We need our own four-pole switch disconnector for the panel builders we already supply. It's the hand-operated main switch in low-voltage distribution panels: three phases and neutral, 690 V AC, 630 A, to IEC 60947-3. A fuse or breaker upstream clears faults, but ours must carry 20 kA for 1 s, close onto a 50 kA peak and hold off an 8 kV impulse. Electricians want to see for themselves that all four poles are open before they touch anything. How fast someone turns the handle mustn't affect how the contacts make or break.

It sits upright on a flat plate, on four M5 screws 90 mm apart across and 150 mm up. The busbars are at 45 mm pitch. Each of the eight connections takes two lugs with 10.5 mm holes or one bar up to 32 x 12 mm, on an M10 thread that fitters tighten to 50 N m. Keep it within 210 mm wide, 230 mm high and 210 mm deep, handle included, and under 5 kg, because one person holds it up while starting the screws. The handle is on the front, a quarter turn clockwise for ON. It should need less than 250 N and survive a 400 N heave. At OFF, and only there, it takes up to three padlocks with 5 to 8 mm shackles. If contacts have welded, nobody must be able to lock it at OFF. Panels see -25 to 70 °C, the front should be IP40, and we promise 10,000 operations.

We'd make about 20,000 a year. It's a mid-priced product: cost matters, but not ahead of safety. We're set up like any switchgear firm, with presswork, plastics and rubber moulding, machining, plating and assembly, and regular suppliers for castings, extrusions, springs, sintered and headed parts, sheet-metal work and fasteners.

**Design reasoning**

## What 630 A and a careless hand ask for

The copper needs roughly 180 mm² to stay near 3.5 A/mm². The 8 kV impulse asks for at least 8 mm of air across the open contacts and between poles. The 50 kA peak tries to blow contacts apart. Mechanically, the worst case is the hand: 400 N about 80 mm from the axis is 32 N m, on the end stops, on a padlocked handle or against welded contacts.

## Blades that pull together in a fault

One choice is a bridge pressed onto two fixed contacts. Each contact is repelled by about 1e-7 × 50,000² = 250 N times a constriction factor of about 2, so eight contacts need some 4 kN. Over 2 mm of follow-through that takes 8 J from the drive.

I use two parallel blades per pole, hinged on the load conductor and pinching the line conductor from both sides. At the peak each blade carries 25 kA, with 27 mm between centres. They attract each other with 2e-7 × 25,000² / 0.027 × 0.05 m = 230 N, half of it at the jaw. A leaf spring presses each blade 20 mm from the hinge with an estimated 190 N, giving 190 × 20/52 = 73 N at the jaw. Each contact's own repulsion, 125 N at 25 kA, leaves 73 + 115 - 125 = 63 N there.

The pads are 32 x 8 mm copper and the tongues 23 x 8 mm, or 3.4 A/mm². The line tongue turns forward and ends behind the sight window. It carries a tungsten-copper tip 22.6 mm wide, narrower than the tongue, so the arc burns the tip while closed blades rest on copper.

The blades swing 40 degrees and leave a 14 mm gap. Seen from the front, they then stand 4 mm clear of the line conductor. Eight nickelled steel plates per pole split the arc, and three vents of 3 x 20 mm let the gas into the upper terminal pocket.

## The mechanism goes in front of the poles

Four poles at 45 mm with their walls make 185 mm. A drive beside them would have 25 mm left of the 210 mm limit, but its frame is 27 mm thick and the handle would need an angle drive. In front of the poles, the shaft points straight at the operator and the body is 120 mm deep.

One moulded rotor carries all eight blades. A steel crank with a fork swings it by a ball stud, turning rotation about the handle's axis into rotation about a horizontal one.

## Taking the hand out of the switching

If the handle moved the contacts directly, a hesitant operator would draw a slow arc. A plain over-centre spring linked rigidly to the rotor is no cure, because the contacts would creep through the first half of its stroke.

So the hand turns a cam that squeezes a coil spring, and the cam's drive pin runs free in an arc slot of the crank. Dead centre comes after 53 of the cam's 106 degrees. The pin reaches the slot's end about 19 degrees later, when the spring already drives. It then gives about 870 N × 14 mm = 12 N m, against an estimated 7 N m of contact friction. With the contacts open, a ball detent keeps the crank still until then; when they are closed, their own friction does.

The spring has 3.7 mm wire and works from about 300 to nearly 1,000 N, storing about 630 N × 15.7 mm = 10 J. Its peak torque on the cam is 690 N × 21.4 mm = 14.8 N m. After dead centre the cam has 106 - 53 = 53 degrees left to run, and the driver's slot lets it run them all ahead of the hand. With only 45 degrees of play the cam would have to push the handle along over its last 8, and a hand that holds back could stop the blades short. A light return spring brings the handle along afterwards. Rubber buffers catch the rotor, and the slot in the spring's guide stops the cam.

Welded contacts hold the crank, so when opening the cam stops 34 degrees short. The handle, 21 degrees ahead of it, still stands about 13 degrees from OFF.

## Locking through the handle

Pressing a cap in the handle by 10.3 mm drives a steel bolt through the cover into the mechanism's front plate. This bares an eye 26 x 8.4 mm, room for three 8 mm shackles. Away from OFF the bolt meets solid cover. A hole in the grip alone would be simpler, but it wouldn't tie the handle to the steel frame.

## Materials and processes at 20,000 a year

- **Base, middle case and rotor** are compression-moulded BMC, which stays stiff beside hot copper and arcs. It asks for draft and allows no snap fits.
- **Covers, screen, handle and cap** are injection moulded with walls near 2.5 mm. The screen is smoked polycarbonate. Separate panes die-cut from polycarbonate sheet close each chamber from inside, so arc pressure seats them. The terminal shields are cut from the same 2 mm sheet.
- **Conductors and blades** are stamped copper, silver plated. The blades make contact on the rolled faces; the tongues' flanks are milled.
- **Frame, cam plates and crank** are stamped steel; headed pins rivet the frame and the cam together. Cam plates and crank are case hardened. The driver is sintered, because its slot, notch and square hole all lie along the pressing direction.
- **Bought parts** are screws, conical washers, spring pins, sleeves and the detent ball.

Each M10 nut sits trapped behind its pad. Its spigot carries thread up through the pad, leaving 10 mm engaged under a 12 mm bar. The pad lies in a keyed channel that resists the tightening torque.

The terminal pockets open to the front for the fitter's key, and a finger could reach live copper that way. So a flat shield on three screws closes the front of each row. It is notched round the fixing holes, and the pockets stay open at the cable end, where arc gas leaves.

## Building it from the back forwards

Buffers, nut holders and nuts go into the base, then the tipped line conductors. The rotor follows with its blades and load conductors, and everything is screwed down. Arc chutes drop in, and the middle case with its panes closes the chambers. Crank and detent are laid in from the front. The mechanism arrives as a riveted unit with its spring already caged. The screen and lower cover go on, and the front cover traps their toes. Handle, lock bolt, cap and terminal bolts follow, and the terminal shields come last.

## Check against the brief

- **Size:** met, 185 x 205 x about 182 mm with the handle, within 210 x 230 x 210.
- **Mass:** missed. I aimed at 4.9 kg, and the pieces add up to about 5.6 kg, largely copper and steel. The moulded cases and the steel frame must shed over 0.6 kg; where they can spare it has to be worked out.
- **Mounting, pitch, lugs and bars:** met but for the lugs, with 90 x 150 mm, 45 mm, and 10 mm of thread under a 12 mm bar. Lug widths are still to be checked against the 34.8 mm pockets.
- **50 N m at the terminals:** to be tested.
- **690 V and IEC 60947-3:** to be tested, once the buyer has named the utilization category.
- **630 A:** to be tested. The blades narrow to 107 mm² at the contact pin, or 5.9 A/mm² over a short neck. The neck makes the blade end light; its heating, also by 20 kA for 1 s, must be worked out and may ask for more copper.
- **20 kA, 50 kA peak:** to be tested. Hand effort limits the contact force, so this is the main risk. Whether 63 N a jaw prevents welding has to be worked out first.
- **8 kV:** to be tested. The open gap is 14 mm and bare copper pads are 13 mm apart, but arc plates of neighbouring poles come within 5.4 mm, with a moulded wall between.
- **Poles visible:** met at OFF for all four, with a 4 mm gap in view. At ON the handle's nose partly covers the second window.
- **Independent of hand speed:** met by geometry; a hesitant hand is still to be tried. The blades touch and part while the cam runs free of the hand, and the driver's slot gives 32 + 21 = 53 degrees of play, all that the cam needs after dead centre. When closing, dead centre comes with the handle at 53 + 32 = 85 of its 90 degrees, which leaves 5 to get past it.
- **Quarter turn clockwise:** met, 90 degrees.
- **Under 250 N:** to be tested. With the return spring about 16 N m / 0.08 m = 200 N; friction could bring it to 240 N.
- **400 N heave:** to be tested. The shaft's 9.9 mm square sees about 32,000 / (0.208 × 9.9³) = 160 MPa where it is solid. On a padlocked handle the lock bolt takes 32 N m / 18.5 mm = 1,730 N and bends at about 430 MPa, past the yield of untreated C45; it must be hardened.
- **Three padlocks, OFF only:** met. With 5 mm shackles the bolt can spring back 3.4 mm, which leaves it 1.9 mm deep in the front plate.
- **No locking with welded contacts:** met by geometry; its strength is to be tested.
- **10,000 operations:** to be tested. The drive spring reaches about 1,120 MPa, so its life is finite.
- **-25 to 70 °C and IP40:** the first to be tested, the second missed. The terminal shields start 75.5 mm from the middle and the covers end at 75.3 mm, which leaves a slit of 0.2 mm, and IP40 has to keep out a 1 mm wire. At OFF one gets in by the lock slot, which ends 25.3 mm from the shaft, past the handle's foot at 24; the slot must be shortened. IP40 can apply only to the front, as the terminal pockets are open at the cable ends, and a finger can reach live copper there, so vented end shrouds must be added.
- **Cost:** not costed yet, and due before release.

The missed mass and IP40 hold up release, and the model that follows doesn't have the lighter cases and frame, the shorter lock slot, the hardened lock bolt or the end shrouds yet. Once it has, the front is to be probed, a hesitant hand and a welded pole tried, and the 50 N m, 250 N, 400 N, 8 kV, 10,000-operation, temperature and short-circuit tests run on the lightened cases and frame. The 630 A and short-circuit tests need the shields and shrouds on, which hold heat and arc gas in the pockets.

design.py (build123d, millimetres) builds the pieces and their assembly, and ends with product, the parts list, where each made piece names the folder of its shop programs. Its other words: bodies: what moves as one, the first standing still; joins: how the copies of a body hold; joints: a tree, each at 0 in the pose drawn; after: joints that move first; holds_by: the pair that keeps a setting, or hand, or load; stops: copies that meet at the end of a range; followers: pushed along until they touch; springs: their two ends; order: each copy with the way it comes from, and how far; show: about six seconds of the product at work; stands: false if it is held, hung or bolted down; mounted: what a wall, door or bench holds; window: a spring in windows of both bodies; pushed: stays until it is moved on; seat: steadied by a rider; yearly: how many are made in a year; spec: the ratings, loads, sizes and flows of such a product; tools: tool points with their payload. Part 1 of 2:

FILE: design.py
"""Four-pole 630 A switch disconnector with visible break, drawn at OFF.

Most pieces are drawn as seen from the front: x right, y up, z toward the operator, z = 0 on the front of the middle case.
"""
import math
from contextlib import contextmanager

from build123d import *

CUT = Mode.SUBTRACT
DRAFT, SHUT_OFF, CASE_WALL, WALL, PLAY = 0.6, 3, 3, 2.5, 0.2

# Base and middle case
WIDTH, HEIGHT, END_WIDTH, STEP_HEIGHT = 185, 205, 180, 180
BACK, SEAM = -95, -50
FLOOR = BACK + CASE_WALL
PITCH = 45
POLES = [PITCH * (k - 1.5) for k in range(4)]
PARTITIONS = [-PITCH, 0, PITCH]
KEYHOLE_Y, KEYHOLE_D, KEYHOLE_SLOT = 92.5, 4.8, 3
POCKET_W, POCKET_Y, POCKET_R = 34.8, 70.5, 13
MOUTH_W, MOUTH_Y, MOUTH_LIP = 27, 75, 5
FIXING_Y, FIXING_BORE = 75, 10.6
FIXING_D, FIXING_SEAT = 6.5, -20  # for an M5 pan head on its washer
SHIELD_HOLE_Y = 85
MARKER_SEAT, MARKER_DEPTH = (-10, -2.8), 0.3
CHAMBER_W, CHAMBER_Y, CEILING = 41, 67.5, -4
LAP_W, LAP_H, LAP_RUNS = 1.7, 4, [(-66, -32), (12, 66)]  # overlap of the walls at the seam
WINDOW_W, WINDOW_Y, PANE_LAP, PANE_T = 33, (32.5, 55.5), 3.2, 2
VENT_W, VENT_PITCH, VENT_Z, BAFFLE_Y = 3, 6, (-28, -8), (59, 62)
WELL = (-84, 84, -51, 26.5)  # room for the mechanism: left, right, bottom, top

# Thread-cutting screws: diameter, length, head diameter, head height
CASE_SCREW, FRAME_SCREW = (4.2, 50, 8, 3.5), (3.5, 9.5, 6.6, 2.9)
STRAP_SCREW, COVER_SCREW = (5.5, 19, 10.4, 4.5), (2.9, 19, 5.5, 2.4)
PILOT = 0.9  # of the diameter, for a thermoset
CASE_SCREWS, CASE_SCREW_Z = [(x, y) for x in (-PITCH, PITCH) for y in (-84, 84)], -89

# Fixed conductors and terminals; each bolt is the stud M10 for two cable lugs, or for a bar up to 32 x 12
PAD_W, PAD_T, PAD_Z = 32, 8, -77
KEY_W, KEY_Z = PAD_W + 0.5, PAD_Z + PAD_T - 0.5  # channel that keys a pad against the tightening torque
BOLT_Y, PAD_TIP_W, PAD_CORNER, PAD_NOTCH = 87.5, 15, 12.5, (6.5, 2.5)
TERMINAL_BOLT, WASHER_T = (10, 25, 16, 6.5), 2.5
PAD_HOLE, NUT_AF, NUT_H, SPIGOT_H = 14, 19, 7, 7.5
STRAP_SCREW_Y, STRAP_HOLE = 62, 6.6
TONGUE_W, TONGUE_R, TONGUE_ROOT, BEND_R = 23, 4, 56.5, 10
RISER_Y, RISER_TOP, RISER_LEAD = 43, -47.5, 1.5  # the line conductor's contact end
RAMP_ANGLE, RAMP_END = 35, 6  # the load conductor's hinge end
TIP_W, TIP_H, TIP_LAND, TIP_LEAD = 22.6, 4, 1.5, 1.5
HOLDER_W, HOLDER_Y, HOLDER_CHAMFER = 31.6, (74, 102.4), (12.5, 8.5)

# Moving contacts, about their pivot: along the blade, and toward the back
PIVOT_Y, PIVOT_D, SWING = -10, 4, 40
BLADE_T, BLADE_FRONT, BLADE_BACK, HEEL_L, BLADE_TAPER, BLADE_KNEE = 4, -18, 9, 11, 20, 44
BLADE_END = [(50, -6), (55.5, -21)]
CONTACT_PIN_AT, SPACER_D, WIPE = (39, -9), 6, 0.5
LEAF_T, LEAF_W, LEAF_END_W, LEAF_FLAT, LEAF_R, LEAF_BEND, LEAF_FREE = 0.8, 20, 8.5, 4, 10, 1.5, 5.5
ROTOR_W, ROTOR_WALL, ROTOR_H, ROTOR_BACK, TUNNEL_W, JOURNAL_D, AXLE_L = 40, 5.5, 24, 14, 36, 42, 180.6
STUD_R, STUD_BALL_D, STUD_D, STUD_FOOT, STUD_TOP = 42, 12, 9, 16.5, 44.5
HOOD_W, HOOD_R, HOOD_FOOT, CHIMNEY_L, CHIMNEY_Z = 18, 34, 12.5, 53, -26
KEEL_W, KEEL_R, KEEL_TIP = 28, 39, 2
BUFFER_T, BUFFER_H, BUFFER_WALL, BUFFER_GRIP = 10, 18, 5, 0.3
OVERRUN = 4  # degrees that the keels sink into the buffers as they arrive

# Arc chutes
SPLITTERS, SPLITTER_T, SPLITTER_PITCH, SPLITTER_Z = 8, 1.5, 4, -50
SPLITTER_W, SPLITTER_Y, SPLITTER_LEG, VEE_Y, TAB_Y = 36.6, (40, 62), 1.6, (49, 55), (52, 60)
CHEEK_T, CHEEK_Y, CHEEK_TOP = 1.5, (47, 67), -18

# Mechanism, about the shaft
SHAFT_X, THROW, CAM_THROW, DRIVE_ANGLE = -22.5, 90, 106, 300
CLOSING_PLAY, OPENING_PLAY = 32, 21  # degrees that the driver's slot runs on past the catch pin at OFF, counterclockwise and clockwise
LOST_MOTION = 0.6  # degrees of play in the crank's slot and fork
PLATE_T, REAR_PLATE_Z, FRONT_PLATE_Z = 2.5, -6.5, 18
PLATE_GAP = FRONT_PLATE_Z - REAR_PLATE_Z - PLATE_T
SPRING_Z = FRONT_PLATE_Z - PLATE_GAP / 2
SHAFT_D, SHAFT_END_D, COLLAR_D, SQUARE, SHAFT_TOP, SHAFT_TAP = 13.9, 9.4, 18, 9.9, 44, 12
CAM_T, CAM_R, CAM_DROOP, CAM_HUB_D, CAM_TIP_D, CATCH_R, DRIVE_R, DRIVE_TIP_D = 3, 30, 12, 26, 13, 17, 30, 19
CAM_Z = SPRING_Z - 1.5 * CAM_T
DRIVER_R, DRIVER_T, DRIVER_Z, STOP_R = 24, 6, -3.8, 20
DRIVE_PIN_D, CATCH_PIN_D, GUIDE_PIN_D, PIN_STEP, POST_D, POST_END_D = 11, 8, 6.5, 1, 8, 6
RIVET_D, RIVET_H = 1.4, 0.2  # a rivet head, in diameters of its shank
ANCHOR_R, SLEEVE_D, GUIDE_T, GUIDE_W, GUIDE_SLOT, GUIDE_SHOULDER, SEAT_T = 92, 11, 2.5, 13, 7.3, 5.7, 3
RETURN_ANGLE, RETURN_PIN_D, EAR_D, CAM_EAR_R, DRIVER_EAR_R, CAM_PIN_L, DRIVER_PIN_L = 230, 4, 9.5, 15.5, 22.5, 14, 20
CRANK_T, CRANK_Z, CRANK_RIM, CRANK_HUB_D, FORK_W, FORK_GAP, FORK_R = 6, -12.8, 11.6, 30, 23, 12.6, 57
BALL_D, BALL_X, BALL_SEAT, DETENT_END = 6, 16.5, 2.25, 35
FRAME_SCREWS, FRAME_HOLE_Z = [(-22.5, 21.5), (-30, -44), (67.5, 20), (67.5, -44)], -14.3

# Covers
SHOULDER_Z, PANEL_Z, PANEL_W, PANEL_Y, COVER_Y, SPLIT_Y = 14, 25, 168, 61.5, 75.3, 30.3
NOTCH_W, NOTCH_Y = FIXING_BORE, FIXING_Y - FIXING_BORE / 2
COVER_SCREWS, END_SCREW = [(x, y) for x in (-88.2, 88.2) for y in (-24, 24)], (-10.5, 67.5)
FRONT_SCREWS = COVER_SCREWS + [(END_SCREW[0], side * END_SCREW[1]) for side in (-1, 1)]
KEYLOCK, KEYLOCK_D, KEYLOCK_FLATS = (68.5, 11.5), 23.5, 19.5
SEAL_HOLES, SEAL_HOLE_D = [(-79, 13.5), (-76.5, -23), (76.5, 24.5)], 3
LABEL_RECESSES = [(-82, -60.5, -18.5, -11), (10, 55, 1.5, 19)]
TOE_X, TOE_W, PASSAGE_W, LOCK_LEAD = 76, 7, 138, 0.8

# Handle, about the shaft, z = 0 on the panel
HUB_D, HUB_H, HUB_Z, BOSS_H, ABOVE = 50, 7, 0.5, 22, 70
HANDLE_PLAN = [(-46.5, 11.5, 5), (-1, 21.3, 60), (92, 10.6, 5)]  # x, half width, corner radius
CROWN_X, CROWN_STEP, CROWN_R = -50, 12, 70
CROWN_HEIGHTS = [23.5, 24.5, 27, 35, 43.5, 50, 54, 57, 59, 60.5, 61.5, 62, 62]
HANDLE_BACK = [(24, HUB_Z), (26, 32), (35, 46), (93, 54)]  # x, z of the rim
CAP_X, CAP_INSET, CAP_SEAM, END_WALL_H = (-28, 30.5), 3.2, 8, 40.5
FLANK_X, FLANK_Y, FLANK_H, FLANK_RIB = -11, 21.5, 31, (5.5, 36)
SIDE_WINDOW = (10, 21, 3.5, 12)
LOCK_T, LOCK_TRAVEL, LOCK_STEM, LOCK_END, LOCK_ARM = 4, 10.3, (14, 23), 64, (31.3, 49.5)
LOCK_EYE, EYE_L, EYE_W, SHEATH_Z = (46, 40.4), 26, 8.4, 34.3  # takes three 8 mm shackles
BARB_Z, BARB, LEGS_X, LEG_Z, LOCK_SPRING_X, LOCK_SPRING_TOP = 37, 0.8, (19, 26.5), 33, 9.5, 41
RUNNER_X, RUNNER_Y, RUNNER_W, RUNNER_T = 2, 15.3, 7, 3.2  # the cap's guides


def turned(point, angle):
    return tuple(Vector(point).rotate(Axis.Z, angle))[:2]


def polar(r, angle):
    return turned((r, 0), angle)


def bearing(x, y):
    return math.degrees(math.atan2(y, x))


def crank_angle(tilt):
    """How far the crank's fork points below the level, with the rotor tilted so far from mid-swing toward ON."""
    return -bearing(CRANK_ARM, PIVOT_Y + polar(STUD_R, tilt)[1])


# Places that follow from the sizes
ANCHOR = polar(ANCHOR_R, -CAM_DROOP)
POSTS = [ANCHOR, (0, STOP_R), (-17, -43.5), (17, -43.5)]
CAM_ANGLE = CAM_THROW / 2 - CAM_DROOP
SPRING_PIN, CAM_EAR, DRIVER_EAR = polar(CAM_R, CAM_ANGLE), polar(CAM_EAR_R, RETURN_ANGLE), polar(DRIVER_EAR_R, RETURN_ANGLE)
SPRING_SPAN = math.dist(SPRING_PIN, ANCHOR)
GUIDE_ANGLE = bearing(SPRING_PIN[0] - ANCHOR[0], SPRING_PIN[1] - ANCHOR[1])
SLEEVE_L = (PLATE_GAP - CAM_T) / 2
STUD_X = POLES[0]
STUD = Pos(STUD_X, 0) * Rot(90, 0, 0)
CRANK_ARM = SHAFT_X - STUD_X
CRANK_OFF = crank_angle(-SWING / 2)
CRANK_SWING = CRANK_OFF - crank_angle(SWING / 2)
CRANK_ENDS = [crank_angle(side * (SWING / 2 + OVERRUN)) for side in (1, -1)]
FREE_RUN = CAM_THROW - CRANK_SWING - LOST_MOTION
SLOT_ANGLE = DRIVE_ANGLE - CRANK_OFF - FREE_RUN
BALL_Z = CRANK_Z + CRANK_T / 2
RAMP_Y = PIVOT_Y - (SEAM - PAD_Z - PAD_T / 2) / math.tan(math.radians(RAMP_ANGLE))
BUFFER_FACE = turned((KEEL_R, KEEL_TIP), SWING / 2)[1]  # from the pivot, each way
BUFFER_BACK = BUFFER_FACE + BUFFER_T
PACK_W = TONGUE_W + 2 * BLADE_T
LEAF_SPAN = math.hypot(*CONTACT_PIN_AT)
LEAF_H = LEAF_T + polar((LEAF_SPAN - LEAF_FLAT + RIVET_D * PIVOT_D) / 2, LEAF_BEND)[1]  # from a blade to the rivet heads
SHAFT_STEPS = [(SHAFT_END_D, DRIVER_Z - 0.1), (SHAFT_D, CAM_Z + 3 * CAM_T + PLAY), (COLLAR_D, FRONT_PLATE_Z - PLAY), (SHAFT_D, SHAFT_TOP)]
SHAFT_SQUARES = [(CRANK_Z, DRIVER_Z + DRIVER_T + 0.1), (SHAFT_TOP, PANEL_Z)]

# Springs: wire, outside diameter, active coils, free length, fitted length
DRIVE_SPRING = (3.7, 21, 8.5, 69.5, SPRING_SPAN - GUIDE_SHOULDER - SEAT_T - CAM_TIP_D / 2)
DETENT_SPRING = (1, 6, 9, 21, DETENT_END - BALL_X - BALL_SEAT)
LOCK_SPRING = (0.6, 7, 7, 25, LOCK_SPRING_TOP - BOSS_H)
RETURN_WIRE, RETURN_R, RETURN_TURNS, RETURN_PITCH, RETURN_REACH, RETURN_FREE = 2, 11, 2, 2.05, 26, 26  # a torsion spring
RETURN_KNEE, RETURN_Z = (RETURN_PIN_D + RETURN_WIRE) / 2, CAM_Z + 3 * CAM_T + RETURN_WIRE / 2 + PLAY

# Headed pins: diameter and length of each step before the rivet heads
POST = [(POST_END_D, PLATE_T), (POST_D, PLATE_GAP), (POST_END_D, PLATE_T)]
GUIDE_PIN = [(GUIDE_PIN_D - PIN_STEP, CAM_T), (GUIDE_PIN_D, CAM_T), (GUIDE_PIN_D - PIN_STEP, CAM_T)]
DRIVE_PIN = [(DRIVE_PIN_D, CAM_Z - CRANK_Z - 0.3), (DRIVE_PIN_D - PIN_STEP, 3 * CAM_T)]
CATCH_PIN = [(CATCH_PIN_D, DRIVER_T - 0.5), (CATCH_PIN_D - PIN_STEP, 3 * CAM_T)]
CONTACT_PIN = [(PIVOT_D, BLADE_T + LEAF_H + WIPE), (SPACER_D, TONGUE_W - 2 * WIPE), (PIVOT_D, BLADE_T + LEAF_H + WIPE)]
PIVOT_PIN = [(RIVET_D * PIVOT_D, RIVET_H * PIVOT_D), (PIVOT_D, PACK_W + 2 * LEAF_H)]


@contextmanager
def layer(start, end, mode=Mode.ADD, draft=DRAFT, plane=Plane.XY):
    """Sketch at start and extrude to end, narrowing by the draft."""
    with BuildSketch(plane.offset(start), mode=Mode.PRIVATE) as sketch:
        yield sketch
    way = plane.z_dir * (end - start)
    solids = [Solid.extrude(face, way) for face in sketch.sketch.faces()]
    if draft:
        neutral = Plane(plane.offset(start).origin, z_dir=way)
        solids = [s.draft(s.faces().filter_by(plane, reverse=True), neutral, draft) for s in solids]
    add(solids, mode=mode)


def straight(start, end, mode=Mode.ADD, plane=Plane.XY):
    return layer(start, end, mode, 0, plane)


def outline(corners, mode=Mode.ADD):
    """A polygon of (x, y) or (x, y, corner radius)."""
    face = Face(Wire.make_polygon([c[:2] for c in corners]))
    for x, y, r in (c for c in corners if len(c) == 3 and c[2]):
        face = face.fillet_2d(r, [face.vertices().sort_by_distance((x, y, 0))[0]])
    add(face if face.normal_at().Z > 0 else -face, mode=mode)


def span(x0, x1, y0, y1, r=0, mode=Mode.ADD):
    outline([(x0, y0, r), (x1, y0, r), (x1, y1, r), (x0, y1, r)], mode)


def band(width, y0, y1, r=0, mode=Mode.ADD):
    span(-width / 2, width / 2, y0, y1, r, mode)


def discs(d, *places, mode=Mode.ADD):
    with Locations(*(places or [(0, 0)])):
        Circle(d / 2, mode=mode)


def about_y(half):
    return half + [(-c[0], *c[1:]) for c in reversed(half)]


def about_x(half):
    return half + [(c[0], -c[1], *c[2:]) for c in reversed(half)]


def along_x(xs):
    return Locations(*[(x, 0) for x in xs])


def both_ends(xs):
    return Locations(*[Pos(x, 0) * Rot(0, 0, turn) for x in xs for turn in (0, 180)])


def case_outline():
    Rectangle(WIDTH, STEP_HEIGHT)
    Rectangle(END_WIDTH, HEIGHT)
    with both_ends(PARTITIONS):  # keyholes for the phase barriers
        band(KEYHOLE_SLOT, KEYHOLE_Y, HEIGHT, mode=CUT)
        discs(KEYHOLE_D, (0, KEYHOLE_Y), mode=CUT)


def seam_laps(play):
    """A lip on the outer wall of each chamber, and one on the middle wall."""
    for x, side in [(x, math.copysign(1, x)) for x in POLES] + [(POLES[1], 1)]:
        for y0, y1 in LAP_RUNS:
            span(x + side * (CHAMBER_W / 2 - play), x + side * (CHAMBER_W / 2 + LAP_W + play), y0 - play, y1 + play)


def axle(centre=(0, 0, 0), play=0, mode=Mode.ADD):
    """The rotor's axle, with coned ends for draft. With play, its five bearings in the seam."""
    with BuildSketch(mode=Mode.PRIVATE) as half:
        outline(about_y([(AXLE_L / 2 + play, 0), (AXLE_L / 2 + play - 0.5, JOURNAL_D / 2 + play)]))
    add(Pos(centre) * Solid.revolve(half.face(), 360, Axis.X), mode=mode)


def holder_outline(play, end):
    """Its chamfers leave gussets in the base that back the keying channel."""
    side, (across, along) = HOLDER_W / 2 + play, HOLDER_CHAMFER
    outline(about_y([(side - across, HOLDER_Y[0] - play, 3), (side, HOLDER_Y[0] + along - play / 2, 3), (side, end, 0.5)]))


def make_base():
    with BuildPart() as base:
        with layer(BACK, SEAM):
            case_outline()
        with layer(SEAM, FLOOR, CUT), along_x(POLES):
            Rectangle(CHAMBER_W, 2 * CHAMBER_Y)
        with layer(SEAM, KEY_Z, CUT), along_x(POLES):
            Rectangle(POCKET_W, 2 * HEIGHT)
        with layer(FLOOR, KEY_Z), both_ends(POLES):  # the keying channel runs on into the chamber
            band(CHAMBER_W + 1, TONGUE_ROOT, CHAMBER_Y + 1)
            band(PAD_W - 1, 0, HEIGHT, mode=CUT)
        with layer(KEY_Z, PAD_Z, CUT), along_x(POLES):
            Rectangle(KEY_W, HEIGHT)
        with layer(KEY_Z, FLOOR, CUT), both_ends(POLES):
            holder_outline((KEY_W - HOLDER_W) / 2, HEIGHT)
        with layer(FLOOR, PAD_Z), both_ends(POLES):  # conductor seats
            band(CHAMBER_W + 1, TONGUE_ROOT - 1, STRAP_SCREW_Y + CASE_WALL)
            outline(about_y([(6, STRAP_SCREW_Y - 6, 5), (6, CHAMBER_Y + 1)]))
        with layer(PAD_Z, FLOOR + 2, CUT), both_ends(POLES):
            discs(PILOT * STRAP_SCREW[0], (0, STRAP_SCREW_Y))
        with layer(FLOOR, PAD_Z), along_x(POLES):  # a rib under each load conductor's bend, and the walls behind the buffers
            band(CHAMBER_W + 1, RAMP_Y - 5 - CASE_WALL, RAMP_Y - 5)
            for side in (-1, 1):
                band(CHAMBER_W + 1, PIVOT_Y + side * BUFFER_BACK, PIVOT_Y + side * (BUFFER_BACK + BUFFER_WALL))
        with layer(FLOOR, SEAM - 1), along_x(POLES):  # ribs under the arc chutes
            band(CHAMBER_W + 2, CHEEK_Y[0] - CASE_WALL, CHEEK_Y[0])
            band(SPLITTER_W - 1.5, 0, CHAMBER_Y, mode=CUT)
        with layer(SEAM, SEAM + LAP_H):
            seam_laps(0)
        axle((0, PIVOT_Y, SEAM), PLAY, CUT)
        with layer(SEAM, BACK, CUT), GridLocations(2 * PITCH, 2 * FIXING_Y, 2, 2):  # four M5 screws to the mounting plate
            discs(FIXING_D)
        with layer(SEAM, CASE_SCREW_Z, CUT):
            discs(CASE_SCREW[0] + 1.3, *CASE_SCREWS)
        with layer(BACK, CASE_SCREW_Z, CUT):
            discs(CASE_SCREW[2] + 0.5, *CASE_SCREWS)
        with layer(BACK, KEY_Z - CASE_WALL, CUT), both_ends([0]):  # cores in the middle wall
            band(6.5, CHAMBER_Y - 3, BOLT_Y - 1, 3)
    return base.part


def vents(mode):
    """Gas outlets from each chamber into its upper terminal pocket."""
    with layer(-POCKET_Y - 6, 2 - CHAMBER_Y, mode, plane=Plane.XZ), along_x(POLES), GridLocations(VENT_PITCH, 0, 3, 1):
        band(VENT_W, *VENT_Z)


def marker_seats(mode):
    """Shallow steps beside two of the upper keyholes."""
    with layer(0, -MARKER_DEPTH, mode, SHUT_OFF), along_x(PARTITIONS[1:]):
        span(*MARKER_SEAT, KEYHOLE_Y, HEIGHT / 2 + 1)


def arc_slot(r, start, sweep, width, mode=CUT):
    SlotArc(Edge.make_circle(r, start_angle=start, end_angle=start + sweep), width, mode=mode)


def crank_outline(rim=0, low=0, high=0):
    """The output crank with its fork level. With a rim, the room that it sweeps between two angles."""
    inside, outside = 4, 3  # corner radii
    half, far = FORK_W / 2 + inside, -2 * FORK_R
    outline([turned((0, half), low), turned((far, half), low), turned((far, -half), high), turned((-DRIVE_R, -half), high), polar(DRIVE_R, SLOT_ANGLE + FREE_RUN + high)])
    discs(2 * (FORK_R + inside), mode=Mode.INTERSECT)
    discs(CRANK_HUB_D + 2 * inside)
    arc_slot(DRIVE_R, SLOT_ANGLE + low, FREE_RUN + high - low, 2 * (CRANK_RIM + inside), Mode.ADD)
    offset(amount=-inside - outside)
    offset(amount=outside + rim)


def stud_way(wall):
    with Locations((-CRANK_ARM, PIVOT_Y)):
        SlotCenterToCenter(2 * polar(STUD_R, SWING / 2 + OVERRUN)[1], STUD_BALL_D + 0.8 + 2 * wall, rotation=90)


def crank_pocket(wall):
    """The room for crank and ball stud, and the channel of the detent."""
    half = BALL_D / 2 + PLAY + wall
    with BuildSketch(mode=Mode.PRIVATE) as pocket:
        crank_outline(wall + 0.6, *CRANK_ENDS)
        stud_way(wall + PLAY)
        span(0, DETENT_END + 0.1 + wall, -half, half)
    add(pocket.sketch)


def make_middle_case():
    crank_floor = CRANK_Z - PLAY
    with BuildPart() as case:
        with layer(0, SEAM):
            case_outline()
        with layer(SEAM, -MOUTH_LIP, CUT), both_ends(POLES):
            band(POCKET_W, POCKET_Y, HEIGHT, POCKET_R)
        with layer(-MOUTH_LIP, 0, CUT), both_ends(POLES):
            band(MOUTH_W, MOUTH_Y, HEIGHT, POCKET_R)
        with layer(SEAM, CEILING, CUT), along_x(POLES):
            Rectangle(CHAMBER_W, 2 * CHAMBER_Y)
        with layer(SEAM, PAD_Z + PAD_T + 2 * PLAY), both_ends(POLES):  # aprons that close the chambers and cage the conductors
            band(POCKET_W - 2 * PLAY, CHAMBER_Y, POCKET_Y)
        with layer(CEILING, CHEEK_TOP + PLAY), along_x(POLES):  # baffles: they hold the chutes down and send the gas through them
            band(CHAMBER_W + 2, *BAFFLE_Y)
        with layer(CEILING, REAR_PLATE_Z - WALL):
            band(WIDTH - 4, WELL[2] - WALL, WELL[3] + WALL)
        with layer(CEILING, crank_floor - WALL), along_x([SHAFT_X]):
            crank_pocket(WALL)
        with layer(CEILING, CHIMNEY_Z), Locations((STUD_X, PIVOT_Y)):  # chimney round the ball stud; the rotor's hood shuts it
            RectangleRounded(HOOD_W + 1, CHIMNEY_L, 2)
        with straight(STUD_X - HOOD_W / 2 - 1, STUD_X + HOOD_W / 2 + 1, CUT, Plane.YZ):
            discs(2 * (HOOD_R + 0.3), (PIVOT_Y, SEAM))
        with layer(CEILING, -11):  # bosses
            discs(7.5, *FRONT_SCREWS)
            with along_x([SHAFT_X]):
                discs(15, *POSTS)
        with layer(REAR_PLATE_Z, FRAME_HOLE_Z - 2), along_x([SHAFT_X]):
            discs(10, *FRAME_SCREWS)
        with layer(0, REAR_PLATE_Z, CUT):
            span(*WELL, 2)
        with layer(0, crank_floor, CUT), along_x([SHAFT_X]):
            crank_pocket(0)
        with layer(CHIMNEY_Z, crank_floor, CUT), along_x([SHAFT_X]):
            stud_way(0)
        with layer(REAR_PLATE_Z, REAR_PLATE_Z - 2, CUT), along_x([SHAFT_X]):  # room for the rivet heads
            discs(9.5, *POSTS)
        with layer(REAR_PLATE_Z, FRAME_HOLE_Z, CUT), along_x([SHAFT_X]):
            discs(PILOT * FRAME_SCREW[0], *FRAME_SCREWS)
        with layer(0, -9, CUT):
            discs(PILOT * COVER_SCREW[0], *FRONT_SCREWS)
            discs(PILOT * FRAME_SCREW[0], *about_x([(x, SHIELD_HOLE_Y) for x in PARTITIONS]))
        marker_seats(CUT)
        with layer(CEILING, 0, CUT), along_x(POLES):
            band(WINDOW_W, *WINDOW_Y, 2)
        with layer(0, FIXING_SEAT, CUT), GridLocations(2 * PITCH, 2 * FIXING_Y, 2, 2):
            discs(FIXING_BORE)
        with layer(SEAM, FIXING_SEAT, CUT), GridLocations(2 * PITCH, 2 * FIXING_Y, 2, 2):
            discs(FIXING_D)
        with layer(SEAM, SEAM + 13, CUT):
            discs(PILOT * CASE_SCREW[0], *CASE_SCREWS)
        with layer(SEAM, SEAM + LAP_H + PLAY, CUT):
            seam_laps(0.15)
        axle((0, PIVOT_Y, SEAM), PLAY, CUT)
        vents(CUT)
    return case.part


def strap(end_y, stock=0):
    """A conductor laid flat: the terminal pad, and the tongue whose milled flanks the blades pinch."""
    top, tongue, root, (notch_w, notch_h) = HEIGHT / 2, TONGUE_W / 2 + stock, TONGUE_ROOT - stock, PAD_NOTCH
    outline(about_y([(tongue, end_y), (tongue, root, TONGUE_R - stock), (PAD_W / 2, root), (PAD_W / 2, top - PAD_CORNER, 4), (PAD_TIP_W / 2, top, 1),
                     (notch_w / 2, top, 0.5), (notch_w / 2, top - notch_h, 0.5)]))
    discs(PAD_HOLE, (0, BOLT_Y), mode=CUT)


def bent_strap(corner_y, end):
    """A conductor, pad up, whose tongue turns forward at corner_y and runs to end (y, z)."""
    with straight(-PAD_W, PAD_W, plane=Plane.YZ):
        with BuildLine(mode=Mode.PRIVATE) as middle:
            FilletPolyline((HEIGHT, PAD_T / 2), (corner_y, PAD_T / 2), end, radius=BEND_R + PAD_T / 2)
        trace(middle.line, PAD_T)
    with straight(0, -PAD_Z, Mode.INTERSECT):
        strap(0)
        discs(STRAP_HOLE, (0, STRAP_SCREW_Y), mode=CUT)


def make_line_conductor():
    """Its tongue stands forward into the sight window, far from its screw; two chamfers lift the blades off the arcing tip."""
    top = RISER_TOP - PAD_Z
    with BuildPart() as conductor:
        bent_strap(RISER_Y, (RISER_Y, top))
        with straight(0, -HEIGHT, CUT, Plane.XZ):
            for side in (-1, 1):
                outline([(side * TONGUE_W / 2, top - RISER_LEAD), (side * TONGUE_W / 2, top), (side * (TONGUE_W / 2 - WIPE), top)])
    return conductor.part


def make_load_conductor():
    """Its tongue rises to the pivot."""
    pivot = Vector(-PIVOT_Y, SEAM - PAD_Z)
    with BuildPart() as conductor:
        bent_strap(-RAMP_Y, pivot + polar(RAMP_END, 180 - RAMP_ANGLE))
        with straight(-PAD_W, PAD_W, CUT, Plane.YZ):
            discs(PIVOT_D + 0.1, pivot)
    return conductor.part


def make_arcing_tip():
    """The first and last metal that the blades touch. It is narrower than the tongue, so closed blades press on copper only."""
    with BuildPart() as tip:
        with straight(-PAD_T / 2, PAD_T / 2, plane=Plane.XZ):
            outline(about_y([(TIP_W / 2, 0), (TIP_W / 2, TIP_LAND), (TIP_W / 2 - TIP_LEAD, TIP_H)]))
    return tip.part


def make_terminal_nut():
    """Its spigot carries the M10 thread up through the pad, and keeps nut and holder in line with the hole."""
    with BuildPart() as nut:
        with straight(0, NUT_H):
            RegularPolygon(NUT_AF / 2, 6, major_radius=False)
        with straight(NUT_H, NUT_H + SPIGOT_H):
            discs(PAD_HOLE - PLAY)
        with straight(0, NUT_H + SPIGOT_H, CUT):
            discs(TERMINAL_BOLT[0])
    return nut.part


def holder_notch(mode):
    with layer(0, 5, mode, SHUT_OFF):
        band(6, HOLDER_Y[1] - 1.3, HOLDER_Y[1] + 3)


def make_nut_holder():
    """Keeps the nut from turning; it stays in for life."""
    height = PAD_Z - FLOOR
    with BuildPart() as holder:
        with layer(0, height):
            holder_outline(0, HOLDER_Y[1])
        with layer(0, height - WALL, CUT):
            band(HOLDER_W - 4, BOLT_Y - 4.5, HOLDER_Y[1] - WALL, 1)
            with Locations((0, BOLT_Y)):
                RegularPolygon(NUT_AF / 2 + WALL, 6, major_radius=False, rotation=30, mode=CUT)
                Rectangle(PAD_NOTCH[0], 2 * HOLDER_W, mode=CUT)
        with layer(height, height - NUT_H - PLAY, CUT), Locations((0, BOLT_Y)):
            RegularPolygon(NUT_AF / 2 + PLAY, 6, major_radius=False, rotation=30)
        with layer(0, height - NUT_H - PLAY - WALL, CUT):
            discs(NUT_AF, (0, BOLT_Y))
        with layer(0, height, CUT):
            discs(TERMINAL_BOLT[0] + 1, (0, BOLT_Y))
        holder_notch(CUT)
        with layer(height, height + PAD_T - 1):  # lug in the notch of the pad
            band(PAD_NOTCH[0] - 1.2, HEIGHT / 2 - PAD_NOTCH[1] + PLAY, HOLDER_Y[1] - PLAY)
    return holder.part


def make_moving_contact():
    """Its end lies ahead of the pivot, so that it draws back as it opens: from the front it then stands 4 mm clear of the line conductor."""
    with BuildPart() as blade:
        with straight(0, BLADE_T):
            outline([(-HEEL_L, BLADE_FRONT, 14), (-HEEL_L, BLADE_BACK, 3), (BLADE_TAPER, BLADE_BACK, 3), *[(*corner, 1.5) for corner in BLADE_END], (BLADE_KNEE, BLADE_FRONT, 3)])
            discs(PIVOT_D + 0.1, (0, 0), CONTACT_PIN_AT, mode=CUT)
    return blade.part


def leaf_outline():
    outline(about_y(about_x([(LEAF_FLAT / 2, LEAF_W / 2), (LEAF_SPAN / 2, LEAF_END_W / 2)])))
    with GridLocations(LEAF_SPAN, 0, 2, 1):
        discs(LEAF_END_W)
        discs(PIVOT_D + 0.3, mode=CUT)


def make_contact_spring():
    """Pivot pin and contact pin hold its ends down; its middle presses a blade with 190 N, so the hinge is pinched at ON and OFF alike."""
    x, z = polar(LEAF_SPAN, LEAF_BEND)
    with BuildPart() as leaf:
        with straight(-LEAF_W, LEAF_W, plane=Plane.XZ):
            outline(about_y([(LEAF_FLAT / 2, 0, LEAF_R + LEAF_T), (LEAF_FLAT / 2 + x, z), (LEAF_FLAT / 2 + x, z + LEAF_T), (LEAF_FLAT / 2, LEAF_T, LEAF_R)]))
        with straight(0, LEAF_W, Mode.INTERSECT):
            leaf_outline()
    return leaf.part


def make_buffer():
    """Two pads stop a keel of the rotor, one each way; the strap between them wedges into the base."""
    width = CHAMBER_W - 2 * polar(SEAM - FLOOR, DRAFT)[1]
    with BuildPart() as buffer:
        with straight(0, 2):
            Rectangle(width + BUFFER_GRIP, 2 * BUFFER_BACK + BUFFER_GRIP)
        with layer(2, BUFFER_H), both_ends([0]):
            band(KEEL_W + 4, BUFFER_FACE - 0.1, BUFFER_BACK + 0.1)
    return buffer.part


def make_rotor():
    """The crossbar: it turns about x, and the blades run along z through its four tunnels, which push on their edges only."""
    front, back, slope = BLADE_FRONT - PLAY, BLADE_BACK + PLAY, math.tan(math.radians(SWING / 2))
    with BuildPart() as keel:  # its flanks land flat on the buffer
        for end in (-KEEL_R, KEEL_R):
            with layer(0, end):
                band(KEEL_W, 0, 2 * KEEL_R)
        with straight(-KEEL_W, KEEL_W, Mode.INTERSECT, Plane.YZ):
            outline([(back + 1, 0), *[(KEEL_R - run, side * (KEEL_TIP + run * slope)) for run, side in ((12, -1), (0, -1), (0, 1), (26, 1))]])
    with BuildPart() as hood:  # holds the ball stud, and keeps arc gas out of the mechanism
        for end in (-STUD_R, STUD_R):
            with layer(0, end):
                band(HOOD_W, -STUD_R, -HOOD_FOOT)
        with straight(-HOOD_W, HOOD_W, Mode.INTERSECT, Plane.YZ):
            discs(2 * HOOD_R)
    with BuildPart() as rotor:
        axle()
        for end in (ROTOR_H, -ROTOR_BACK):
            with layer(0, end), along_x(POLES):
                band(ROTOR_W, front - ROTOR_WALL, back + ROTOR_WALL, 2)
        with layer(0, JOURNAL_D, CUT, -DRAFT), along_x(POLES):
            band(TUNNEL_W, front, back)
        with layer(0, -JOURNAL_D, CUT, -DRAFT), along_x(POLES):  # room to thread the blades in, and for the load conductors
            band(TUNNEL_W, front, back + 4)
            band(TONGUE_W + 2, 0, JOURNAL_D)
        with along_x(POLES):
            add(keel.part)
        add(Pos(STUD_X, 0) * hood.part)
        add(STUD * make_ball_stud(), mode=CUT)
    return rotor.part


def make_ball_stud():
    with BuildPart() as stud:
        with Locations((0, 0, STUD_R)):
            Sphere(STUD_BALL_D / 2)
        split(bisect_by=Plane.XY.offset(STUD_TOP), keep=Keep.BOTTOM)
        with straight(STUD_FOOT, STUD_R):  # knurled where the rotor is moulded over it; drawn plain
            discs(STUD_D)
    return stud.part


def make_arc_plate():
    """A splitter whose legs reach down beside the blades; its notch leaves the contacts in sight."""
    (low, high), side = SPLITTER_Y, SPLITTER_W / 2
    with BuildPart() as plate:
        with straight(0, SPLITTER_T):
            outline([(0, VEE_Y[1], 3), *about_y([(side - SPLITTER_LEG, VEE_Y[0], 1.5), (side - SPLITTER_LEG, low, 0.7), (side, low, 0.7), (side, TAB_Y[0]),
                                                 (side + CHEEK_T, TAB_Y[0], 0.5), (side + CHEEK_T, TAB_Y[1], 0.5), (side, TAB_Y[1]), (side, high, 1)])])
    return plate.part


def make_chute_cheek():
    """Drawn as seen from the side: x up, y toward the operator. Its ear stands behind the baffle."""
    with BuildPart() as cheek:
        with straight(0, CHEEK_T):
            span(*CHEEK_Y, KEY_Z, CHEEK_TOP, 1)
            span(BAFFLE_Y[1] + PLAY, CHEEK_Y[1], SEAM, CHEEK_TOP + 4, 2)
            with Locations(*[(sum(TAB_Y) / 2, SPLITTER_Z + SPLITTER_T / 2 + k * SPLITTER_PITCH) for k in range(SPLITTERS)]):
                Rectangle(TAB_Y[1] - TAB_Y[0] - 0.08, SPLITTER_T, mode=CUT)
    return cheek.part


def make_pane():
    """Closes one sight window from inside, so that arc pressure seats it."""
    with BuildPart() as pane:
        with straight(0, PANE_T):
            band(WINDOW_W + 2 * PANE_LAP, WINDOW_Y[0] - PANE_LAP, WINDOW_Y[1] + PANE_LAP, 2)
    return pane.part


def make_terminal_shield():
    """Closes the front of a terminal row; arc gas leaves behind it, at the cable end."""
    with BuildPart() as shield:
        with straight(0, PANE_T):
            band(END_WIDTH, COVER_Y + PLAY, HEIGHT / 2, 2)
            with along_x((-PITCH, PITCH)):  # notches round the fixing holes
                band(NOTCH_W + 2 * PLAY, 0, FIXING_Y + FIXING_BORE / 2 + PLAY, mode=CUT)
            discs(FRAME_SCREW[0] + 0.6, *[(x, SHIELD_HOLE_Y) for x in PARTITIONS], mode=CUT)
    return shield.part


def make_output_crank():
    """The drive pin runs free in its arc slot until 19 degrees past dead centre; its fork swings the rotor by the ball stud."""
    with BuildPart() as crank:
        with straight(0, CRANK_T):
            crank_outline()
            discs(SHAFT_END_D + 0.15, mode=CUT)
            arc_slot(DRIVE_R, SLOT_ANGLE, FREE_RUN, DRIVE_PIN_D + 0.3)
            span(-2 * FORK_R, FORK_GAP / 2 + PLAY - CRANK_ARM, -FORK_GAP / 2, FORK_GAP / 2, STUD_BALL_D / 2, CUT)
            discs(BALL_D, polar(BALL_X, -CRANK_OFF), mode=CUT)  # the detent holds the contacts open until the cam arrives
    return crank.part


def make_rear_plate():
    with BuildPart() as plate:
        with straight(0, PLATE_T):
            outline([(x, y, 5) for x, y in ((-38, 26), (-38, -50), (74, -50), (98, -24), (98, -14), (72, 26))])
            arc_slot(DRIVE_R, DRIVE_ANGLE - CAM_THROW - OVERRUN, CAM_THROW + 2 * OVERRUN, DRIVE_PIN_D + 0.5)
            discs(SHAFT_END_D + 0.1, mode=CUT)
            discs(POST_END_D + 0.1, *POSTS, mode=CUT)
            discs(FRAME_SCREW[0] + 0.6, *FRAME_SCREWS, mode=CUT)
    return plate.part


def make_front_plate():
    """Like the spring below it, it leaves room for a keylock's barrel and nut."""
    with BuildPart() as plate:
        with straight(0, PLATE_T):
            outline([(x, y, 5) for x, y in ((-14, 8), (-25, -50), (23, -50), (98, -24), (98, -13), (8, 26), (-6, 26))])
            discs(SHAFT_D + 0.1, mode=CUT)
            discs(POST_END_D + 0.1, *POSTS, mode=CUT)
            lock_slot(0.5, CUT)
    return plate.part


def cam_arm(length, angle, tip_d):
    flank = math.degrees(math.acos((CAM_HUB_D - tip_d) / 2 / length))
    x, y = polar(tip_d / 2, flank)
    outline([turned(p, angle) for p in about_x([polar(CAM_HUB_D / 2, flank), (length + x, y)])])
    discs(tip_d, polar(length, angle))


def cam_pin_holes():
    for d, r in ((CATCH_PIN_D, CATCH_R), (DRIVE_PIN_D, DRIVE_R)):
        discs(d - PIN_STEP + 0.1, polar(r, DRIVE_ANGLE), mode=CUT)


def make_cam_plate():
    """One arm bears the drive spring, one the catch pin and drive pin, and an ear the pin for the return spring."""
    with BuildPart() as cam:
        with straight(0, CAM_T):
            discs(CAM_HUB_D)
            cam_arm(CAM_R, CAM_ANGLE, CAM_TIP_D)
            cam_arm(DRIVE_R, DRIVE_ANGLE, DRIVE_TIP_D)
            cam_arm(CAM_EAR_R, RETURN_ANGLE, EAR_D)
            discs(SHAFT_D + 0.15, mode=CUT)
            discs(GUIDE_PIN_D - PIN_STEP + 0.1, SPRING_PIN, mode=CUT)
            discs(RETURN_PIN_D, CAM_EAR, mode=CUT)
            cam_pin_holes()
    return cam.part


def make_cam_spacer():
    """Lies between the drive arms only, as the spring guide's end passes close to the shaft."""
    with BuildPart() as spacer:
        with straight(0, CAM_T):
            SlotCenterPoint(polar((CATCH_R + DRIVE_R) / 2, DRIVE_ANGLE), polar(DRIVE_R, DRIVE_ANGLE), DRIVE_TIP_D - 2)
            cam_pin_holes()
    return spacer.part


def make_driver():
    """Sits on the shaft's square. Its slot lets the cam run ahead of the hand, its notch limits the quarter turn."""
    post = (POST_D + PLAY) / 2
    with BuildPart() as driver:
        with straight(0, DRIVER_T) as section:
            Circle(DRIVER_R)
            span(-2 * DRIVER_R, post, -post, 2 * DRIVER_R, mode=CUT)
            Circle(STOP_R - post - PLAY)
            discs(EAR_D, DRIVER_EAR)
            fillet(section.vertices(), 1.5)
            arc_slot(CATCH_R, DRIVE_ANGLE - OPENING_PLAY, OPENING_PLAY + CLOSING_PLAY, CATCH_PIN_D + PLAY)
            RectangleRounded(SQUARE + 0.1, SQUARE + 0.1, PLAY, mode=CUT)
            discs(RETURN_PIN_D, DRIVER_EAR, mode=CUT)
    return driver.part


def make_return_spring():
    """Its crossed legs pinch a pin of the cam and one of the driver, so a handle that is let go follows the cam to OFF or ON."""
    with BuildPart() as spring:
        with BuildLine() as wire:
            coils = Helix(RETURN_PITCH, RETURN_TURNS * RETURN_PITCH, RETURN_R)
            for end, onward in ((coils @ 0, -(coils % 0)), (coils @ 1, coils % 1)):
                knee = TangentArc(end, end + (onward + (1, 0, 0)) * RETURN_KNEE, tangent=onward)
                leg = Line(knee @ 1, knee @ 1 + (RETURN_REACH - RETURN_R - RETURN_KNEE, 0, 0))
        with BuildSketch(Plane(leg @ 1, z_dir=(1, 0, 0))):
            Circle(RETURN_WIRE / 2)
        sweep(path=wire.wire())
    return spring.part


def make_spring_guide():
    """Its eye swings on the anchor post. The end of its slot stops the cam's guide pin at OFF and ON, so the caged spring leaves the shaft free."""
    near, far = ANCHOR_R - CAM_R - GUIDE_SLOT / 2, SPRING_SPAN + GUIDE_PIN_D / 2
    with BuildPart() as guide:
        with straight(-GUIDE_T / 2, GUIDE_T / 2):
            outline(about_x([(-8, 7, 6), (GUIDE_SHOULDER, DRIVE_SPRING[1] / 2, 1), (GUIDE_SHOULDER, GUIDE_W / 2), (far + 3.7, GUIDE_W / 2, 6)]))
            discs(POST_D + PLAY, mode=CUT)
            span(near, far, -GUIDE_SLOT / 2, GUIDE_SLOT / 2, GUIDE_PIN_D / 2, CUT)
    return guide.part


def make_spring_seat():
    with BuildPart() as seat:
        with straight(0, SEAT_T):
            discs(DRIVE_SPRING[1] - 0.5)
            RectangleRounded(GUIDE_T + 0.4, GUIDE_W + 0.3, 0.4, mode=CUT)
    return seat.part


def make_shaft():
    with BuildPart() as shaft:
        z = CRANK_Z
        for d, top in SHAFT_STEPS:
            with straight(z, top):
                discs(d)
            z = top
        ends = shaft.edges().filter_by(GeomType.CIRCLE).sort_by(Axis.Z)
        chamfer([ends[0], ends[-1]], 0.5)
        for end, shoulder in SHAFT_SQUARES:
            with straight(end, shoulder, CUT):
                discs(COLLAR_D)
                Rectangle(SQUARE, SQUARE, mode=CUT)
        with straight(SHAFT_TOP, SHAFT_TOP - SHAFT_TAP, CUT):  # M5
            discs(5)
        with straight(SHAFT_TOP, SHAFT_TOP - SHAFT_TAP - 3, CUT):
            discs(4.2)
    return shaft.part


def make_pin(steps, rivets=()):
    """A stepped pin from z = 0, with a rivet head on the ends named: 0 the first, -1 the last."""
    with BuildPart() as pin:
        z = 0
        for d, length in steps:
            with straight(z, z + length):
                discs(d)
            z += length
        for end in rivets:
            d = steps[end][0]
            with straight(*((z, z + RIVET_H * d) if end else (0, -RIVET_H * d))):
                discs(RIVET_D * d)
    return pin.part


def make_post():
    return make_pin(POST, (0, -1))


def make_guide_pin():
    return make_pin(GUIDE_PIN, (0, -1))


def make_drive_pin():
    return make_pin(DRIVE_PIN, (-1,))


def make_catch_pin():
    return make_pin(CATCH_PIN, (-1,))


def make_contact_pin():
    return make_pin(CONTACT_PIN, (0, -1))


def make_pivot_pin():
    return make_pin(PIVOT_PIN, (-1,))


def screw_seats(places):
    with layer(SHOULDER_Z, SHOULDER_Z - WALL, CUT):
        discs(COVER_SCREW[2] + 0.8, *places)
    with layer(0, SHOULDER_Z - WALL, CUT):
        discs(COVER_SCREW[0] + 0.8, *places)


def round_front_edges(cover):
    """Rounds the rims of shoulder and panel, but not where two covers meet."""
    rims = [e for e in cover.edges() if abs(abs(e.center().Y) - SPLIT_Y) > 1 and e.bounding_box().min.Z > SHOULDER_Z - 0.1 and e.bounding_box().size.Z < 0.1]
    fillet(rims, 0.8)


def lock_slot(play, mode=Mode.ADD):
    span(LOCK_STEM[0] - play, LOCK_STEM[1] + 1 + play, -LOCK_T / 2 - play, LOCK_T / 2 + play, play, mode)


def passage(mode):
    """The mechanism reaches on under the lower cover."""
    with layer(0, PANEL_Z - WALL, mode, SHUT_OFF):
        band(PASSAGE_W, -SPLIT_Y - 5, 5 - SPLIT_Y)


def toe_notches(mode):
    with layer(0, WALL + 0.1, mode, SHUT_OFF), GridLocations(2 * TOE_X, 2 * SPLIT_Y, 2, 2):
        Rectangle(TOE_W + 0.8, 8)


def make_front_cover():
    edge = SPLIT_Y - 0.1
    with BuildPart() as cover:
        for width, top in ((WIDTH, SHOULDER_Z), (PANEL_W, PANEL_Z)):
            with layer(0, top):
                Rectangle(width, 2 * edge)
        round_front_edges(cover)
        for width, top in ((WIDTH, SHOULDER_Z), (PANEL_W, PANEL_Z)):
            with layer(0, top - WALL, CUT):
                Rectangle(width - 2 * WALL, 2 * (edge - 2))
                discs(10, *COVER_SCREWS, mode=CUT)
        passage(CUT)
        toe_notches(CUT)
        screw_seats(COVER_SCREWS)
        with layer(PANEL_Z - WALL, PANEL_Z, CUT), along_x([SHAFT_X]):
            discs(SHAFT_D + 1)
            lock_slot(0.5)
        with layer(PANEL_Z, PANEL_Z - LOCK_LEAD, CUT, 45), along_x([SHAFT_X]):  # lead-in for the lock bolt
            lock_slot(0.5 + LOCK_LEAD)
        with layer(PANEL_Z, PANEL_Z - 0.4, CUT):
            for recess in LABEL_RECESSES:
                span(*recess)
        with layer(PANEL_Z, PANEL_Z - 1.5, CUT):  # knock-outs for seals and a keylock
            with Locations(KEYLOCK):
                discs(KEYLOCK_D)
                span(-KEYLOCK_D, -KEYLOCK_FLATS / 2, -KEYLOCK_D, KEYLOCK_D, mode=CUT)
            with BuildSketch(mode=Mode.PRIVATE) as blank:
                discs(KEYLOCK_D - 2)
                Rectangle(KEYLOCK_FLATS - 2, KEYLOCK_D, mode=Mode.INTERSECT)
            add(Pos(KEYLOCK) * blank.sketch, mode=CUT)
            discs(SEAL_HOLE_D, *SEAL_HOLES)
    return cover.part


def end_cover(side):
    """The stepped cover above (1) or below (-1) the front cover: two toes under that, and one screw."""
    edge, screw = side * (SPLIT_Y + 0.1), (END_SCREW[0], side * END_SCREW[1])

    def step(width, end, inset):
        outline(about_y([(width / 2 - inset, edge + side * inset), (width / 2 - inset, side * (end - inset), 1.5)]))
        with along_x(PARTITIONS):  # notches over the fixing holes
            band(NOTCH_W + 2 * inset, side * (NOTCH_Y - inset), side * HEIGHT, mode=CUT)

    with BuildPart() as cover:
        for width, end, top in ((WIDTH, COVER_Y, SHOULDER_Z), (PANEL_W, PANEL_Y, PANEL_Z)):
            with layer(0, top):
                step(width, end, 0)
        round_front_edges(cover)
        with layer(0, SHOULDER_Z - WALL, CUT):
            step(WIDTH, COVER_Y, WALL)
            with along_x(PARTITIONS):  # ribs that stiffen the shoulder
                band(1.6, 0, side * HEIGHT, mode=CUT)
        with layer(0, PANEL_Z - WALL, CUT):
            step(PANEL_W, PANEL_Y, WALL)
        with layer(0, WALL), GridLocations(2 * TOE_X, 0, 2, 1):
            band(TOE_W, edge - side * 3, edge + side)
        for d, foot in ((11.5, SHOULDER_Z - WALL - 2), (7.4, 0)):
            with layer(SHOULDER_Z - 1, foot):
                discs(d, screw)
        screw_seats([screw])
    return cover.part


def make_screen():
    return end_cover(1)


def make_lower_cover():
    with BuildPart() as cover:
        add(end_cover(-1))
        passage(CUT)
    return cover.part


def handle_plan(inset=0, x0=-HEIGHT, x1=HEIGHT):
    """The handle's outline, drawn in by inset, between x0 and x1."""
    outline(about_x([(x + way * inset, y - inset, r - inset) for (x, y, r), way in zip(HANDLE_PLAN, (1, 0, -1))]))
    span(x0, x1, -HUB_D, HUB_D, mode=Mode.INTERSECT)


def under_crown(depth=0):
    """All that lies depth or more behind the handle's domed face."""
    half = HUB_D / 2 + 1
    sag = CROWN_R - math.sqrt(CROWN_R**2 - half**2)
    with BuildPart(mode=Mode.PRIVATE) as solid:
        for k, height in enumerate(CROWN_HEIGHTS):
            with BuildSketch(Plane.YZ.offset(CROWN_X + k * CROWN_STEP)):
                with BuildLine():
                    arc = ThreePointArc((-half, height - depth - sag), (0, height - depth), (half, height - depth - sag))
                    Polyline(arc @ 1, (half, -5), (-half, -5), arc @ 0)
                make_face()
        loft()
    return solid.part


def behind_handle(mode):
    """The room for the fingers."""
    with straight(-HEIGHT, HEIGHT, mode, Plane.XZ):
        outline([*HANDLE_BACK, (HEIGHT, HANDLE_BACK[-1][1]), (HEIGHT, HUB_Z)])


def handle_hollows():
    """Nose and grip are cored from behind."""
    with BuildPart(mode=Mode.PRIVATE) as hollows:
        for x0, x1 in ((-HEIGHT, CAP_X[0] - WALL), (CAP_X[1] + WALL, HEIGHT)):
            with layer(HUB_Z, ABOVE, draft=1):
                handle_plan(CASE_WALL, x0, x1)
                span(LOCK_END, HEIGHT, -0.2, 0.2, mode=CUT)  # a rib in the grip's end; the draft thickens it
        add(under_crown(3.5), mode=Mode.INTERSECT)
    return hollows.part


def lock_passage(mode):
    """Its roof stops the lock bolt, then steps up under the dome."""
    half, end = LOCK_T / 2 + 0.55, LOCK_END + 0.6
    with BuildPart(mode=Mode.PRIVATE) as slot:
        with layer(HUB_Z, ABOVE, draft=0.5):
            span(LOCK_STEM[0] - 0.4, end, -half, half)
        with straight(-half, half, CUT, Plane.XZ):
            outline([(0, ABOVE), (0, LOCK_ARM[1]), (CAP_X[1] + 3.5, LOCK_ARM[1]), (CAP_X[1] + 4, LOCK_ARM[1] + 4), (end, LOCK_ARM[1] + 8.5), (end, ABOVE)])
    add(slot.part, mode=mode)


def side_window(side, mode):
    with layer(side * 45, side * 11, mode, plane=Plane.XZ):
        span(*SIDE_WINDOW, 1)
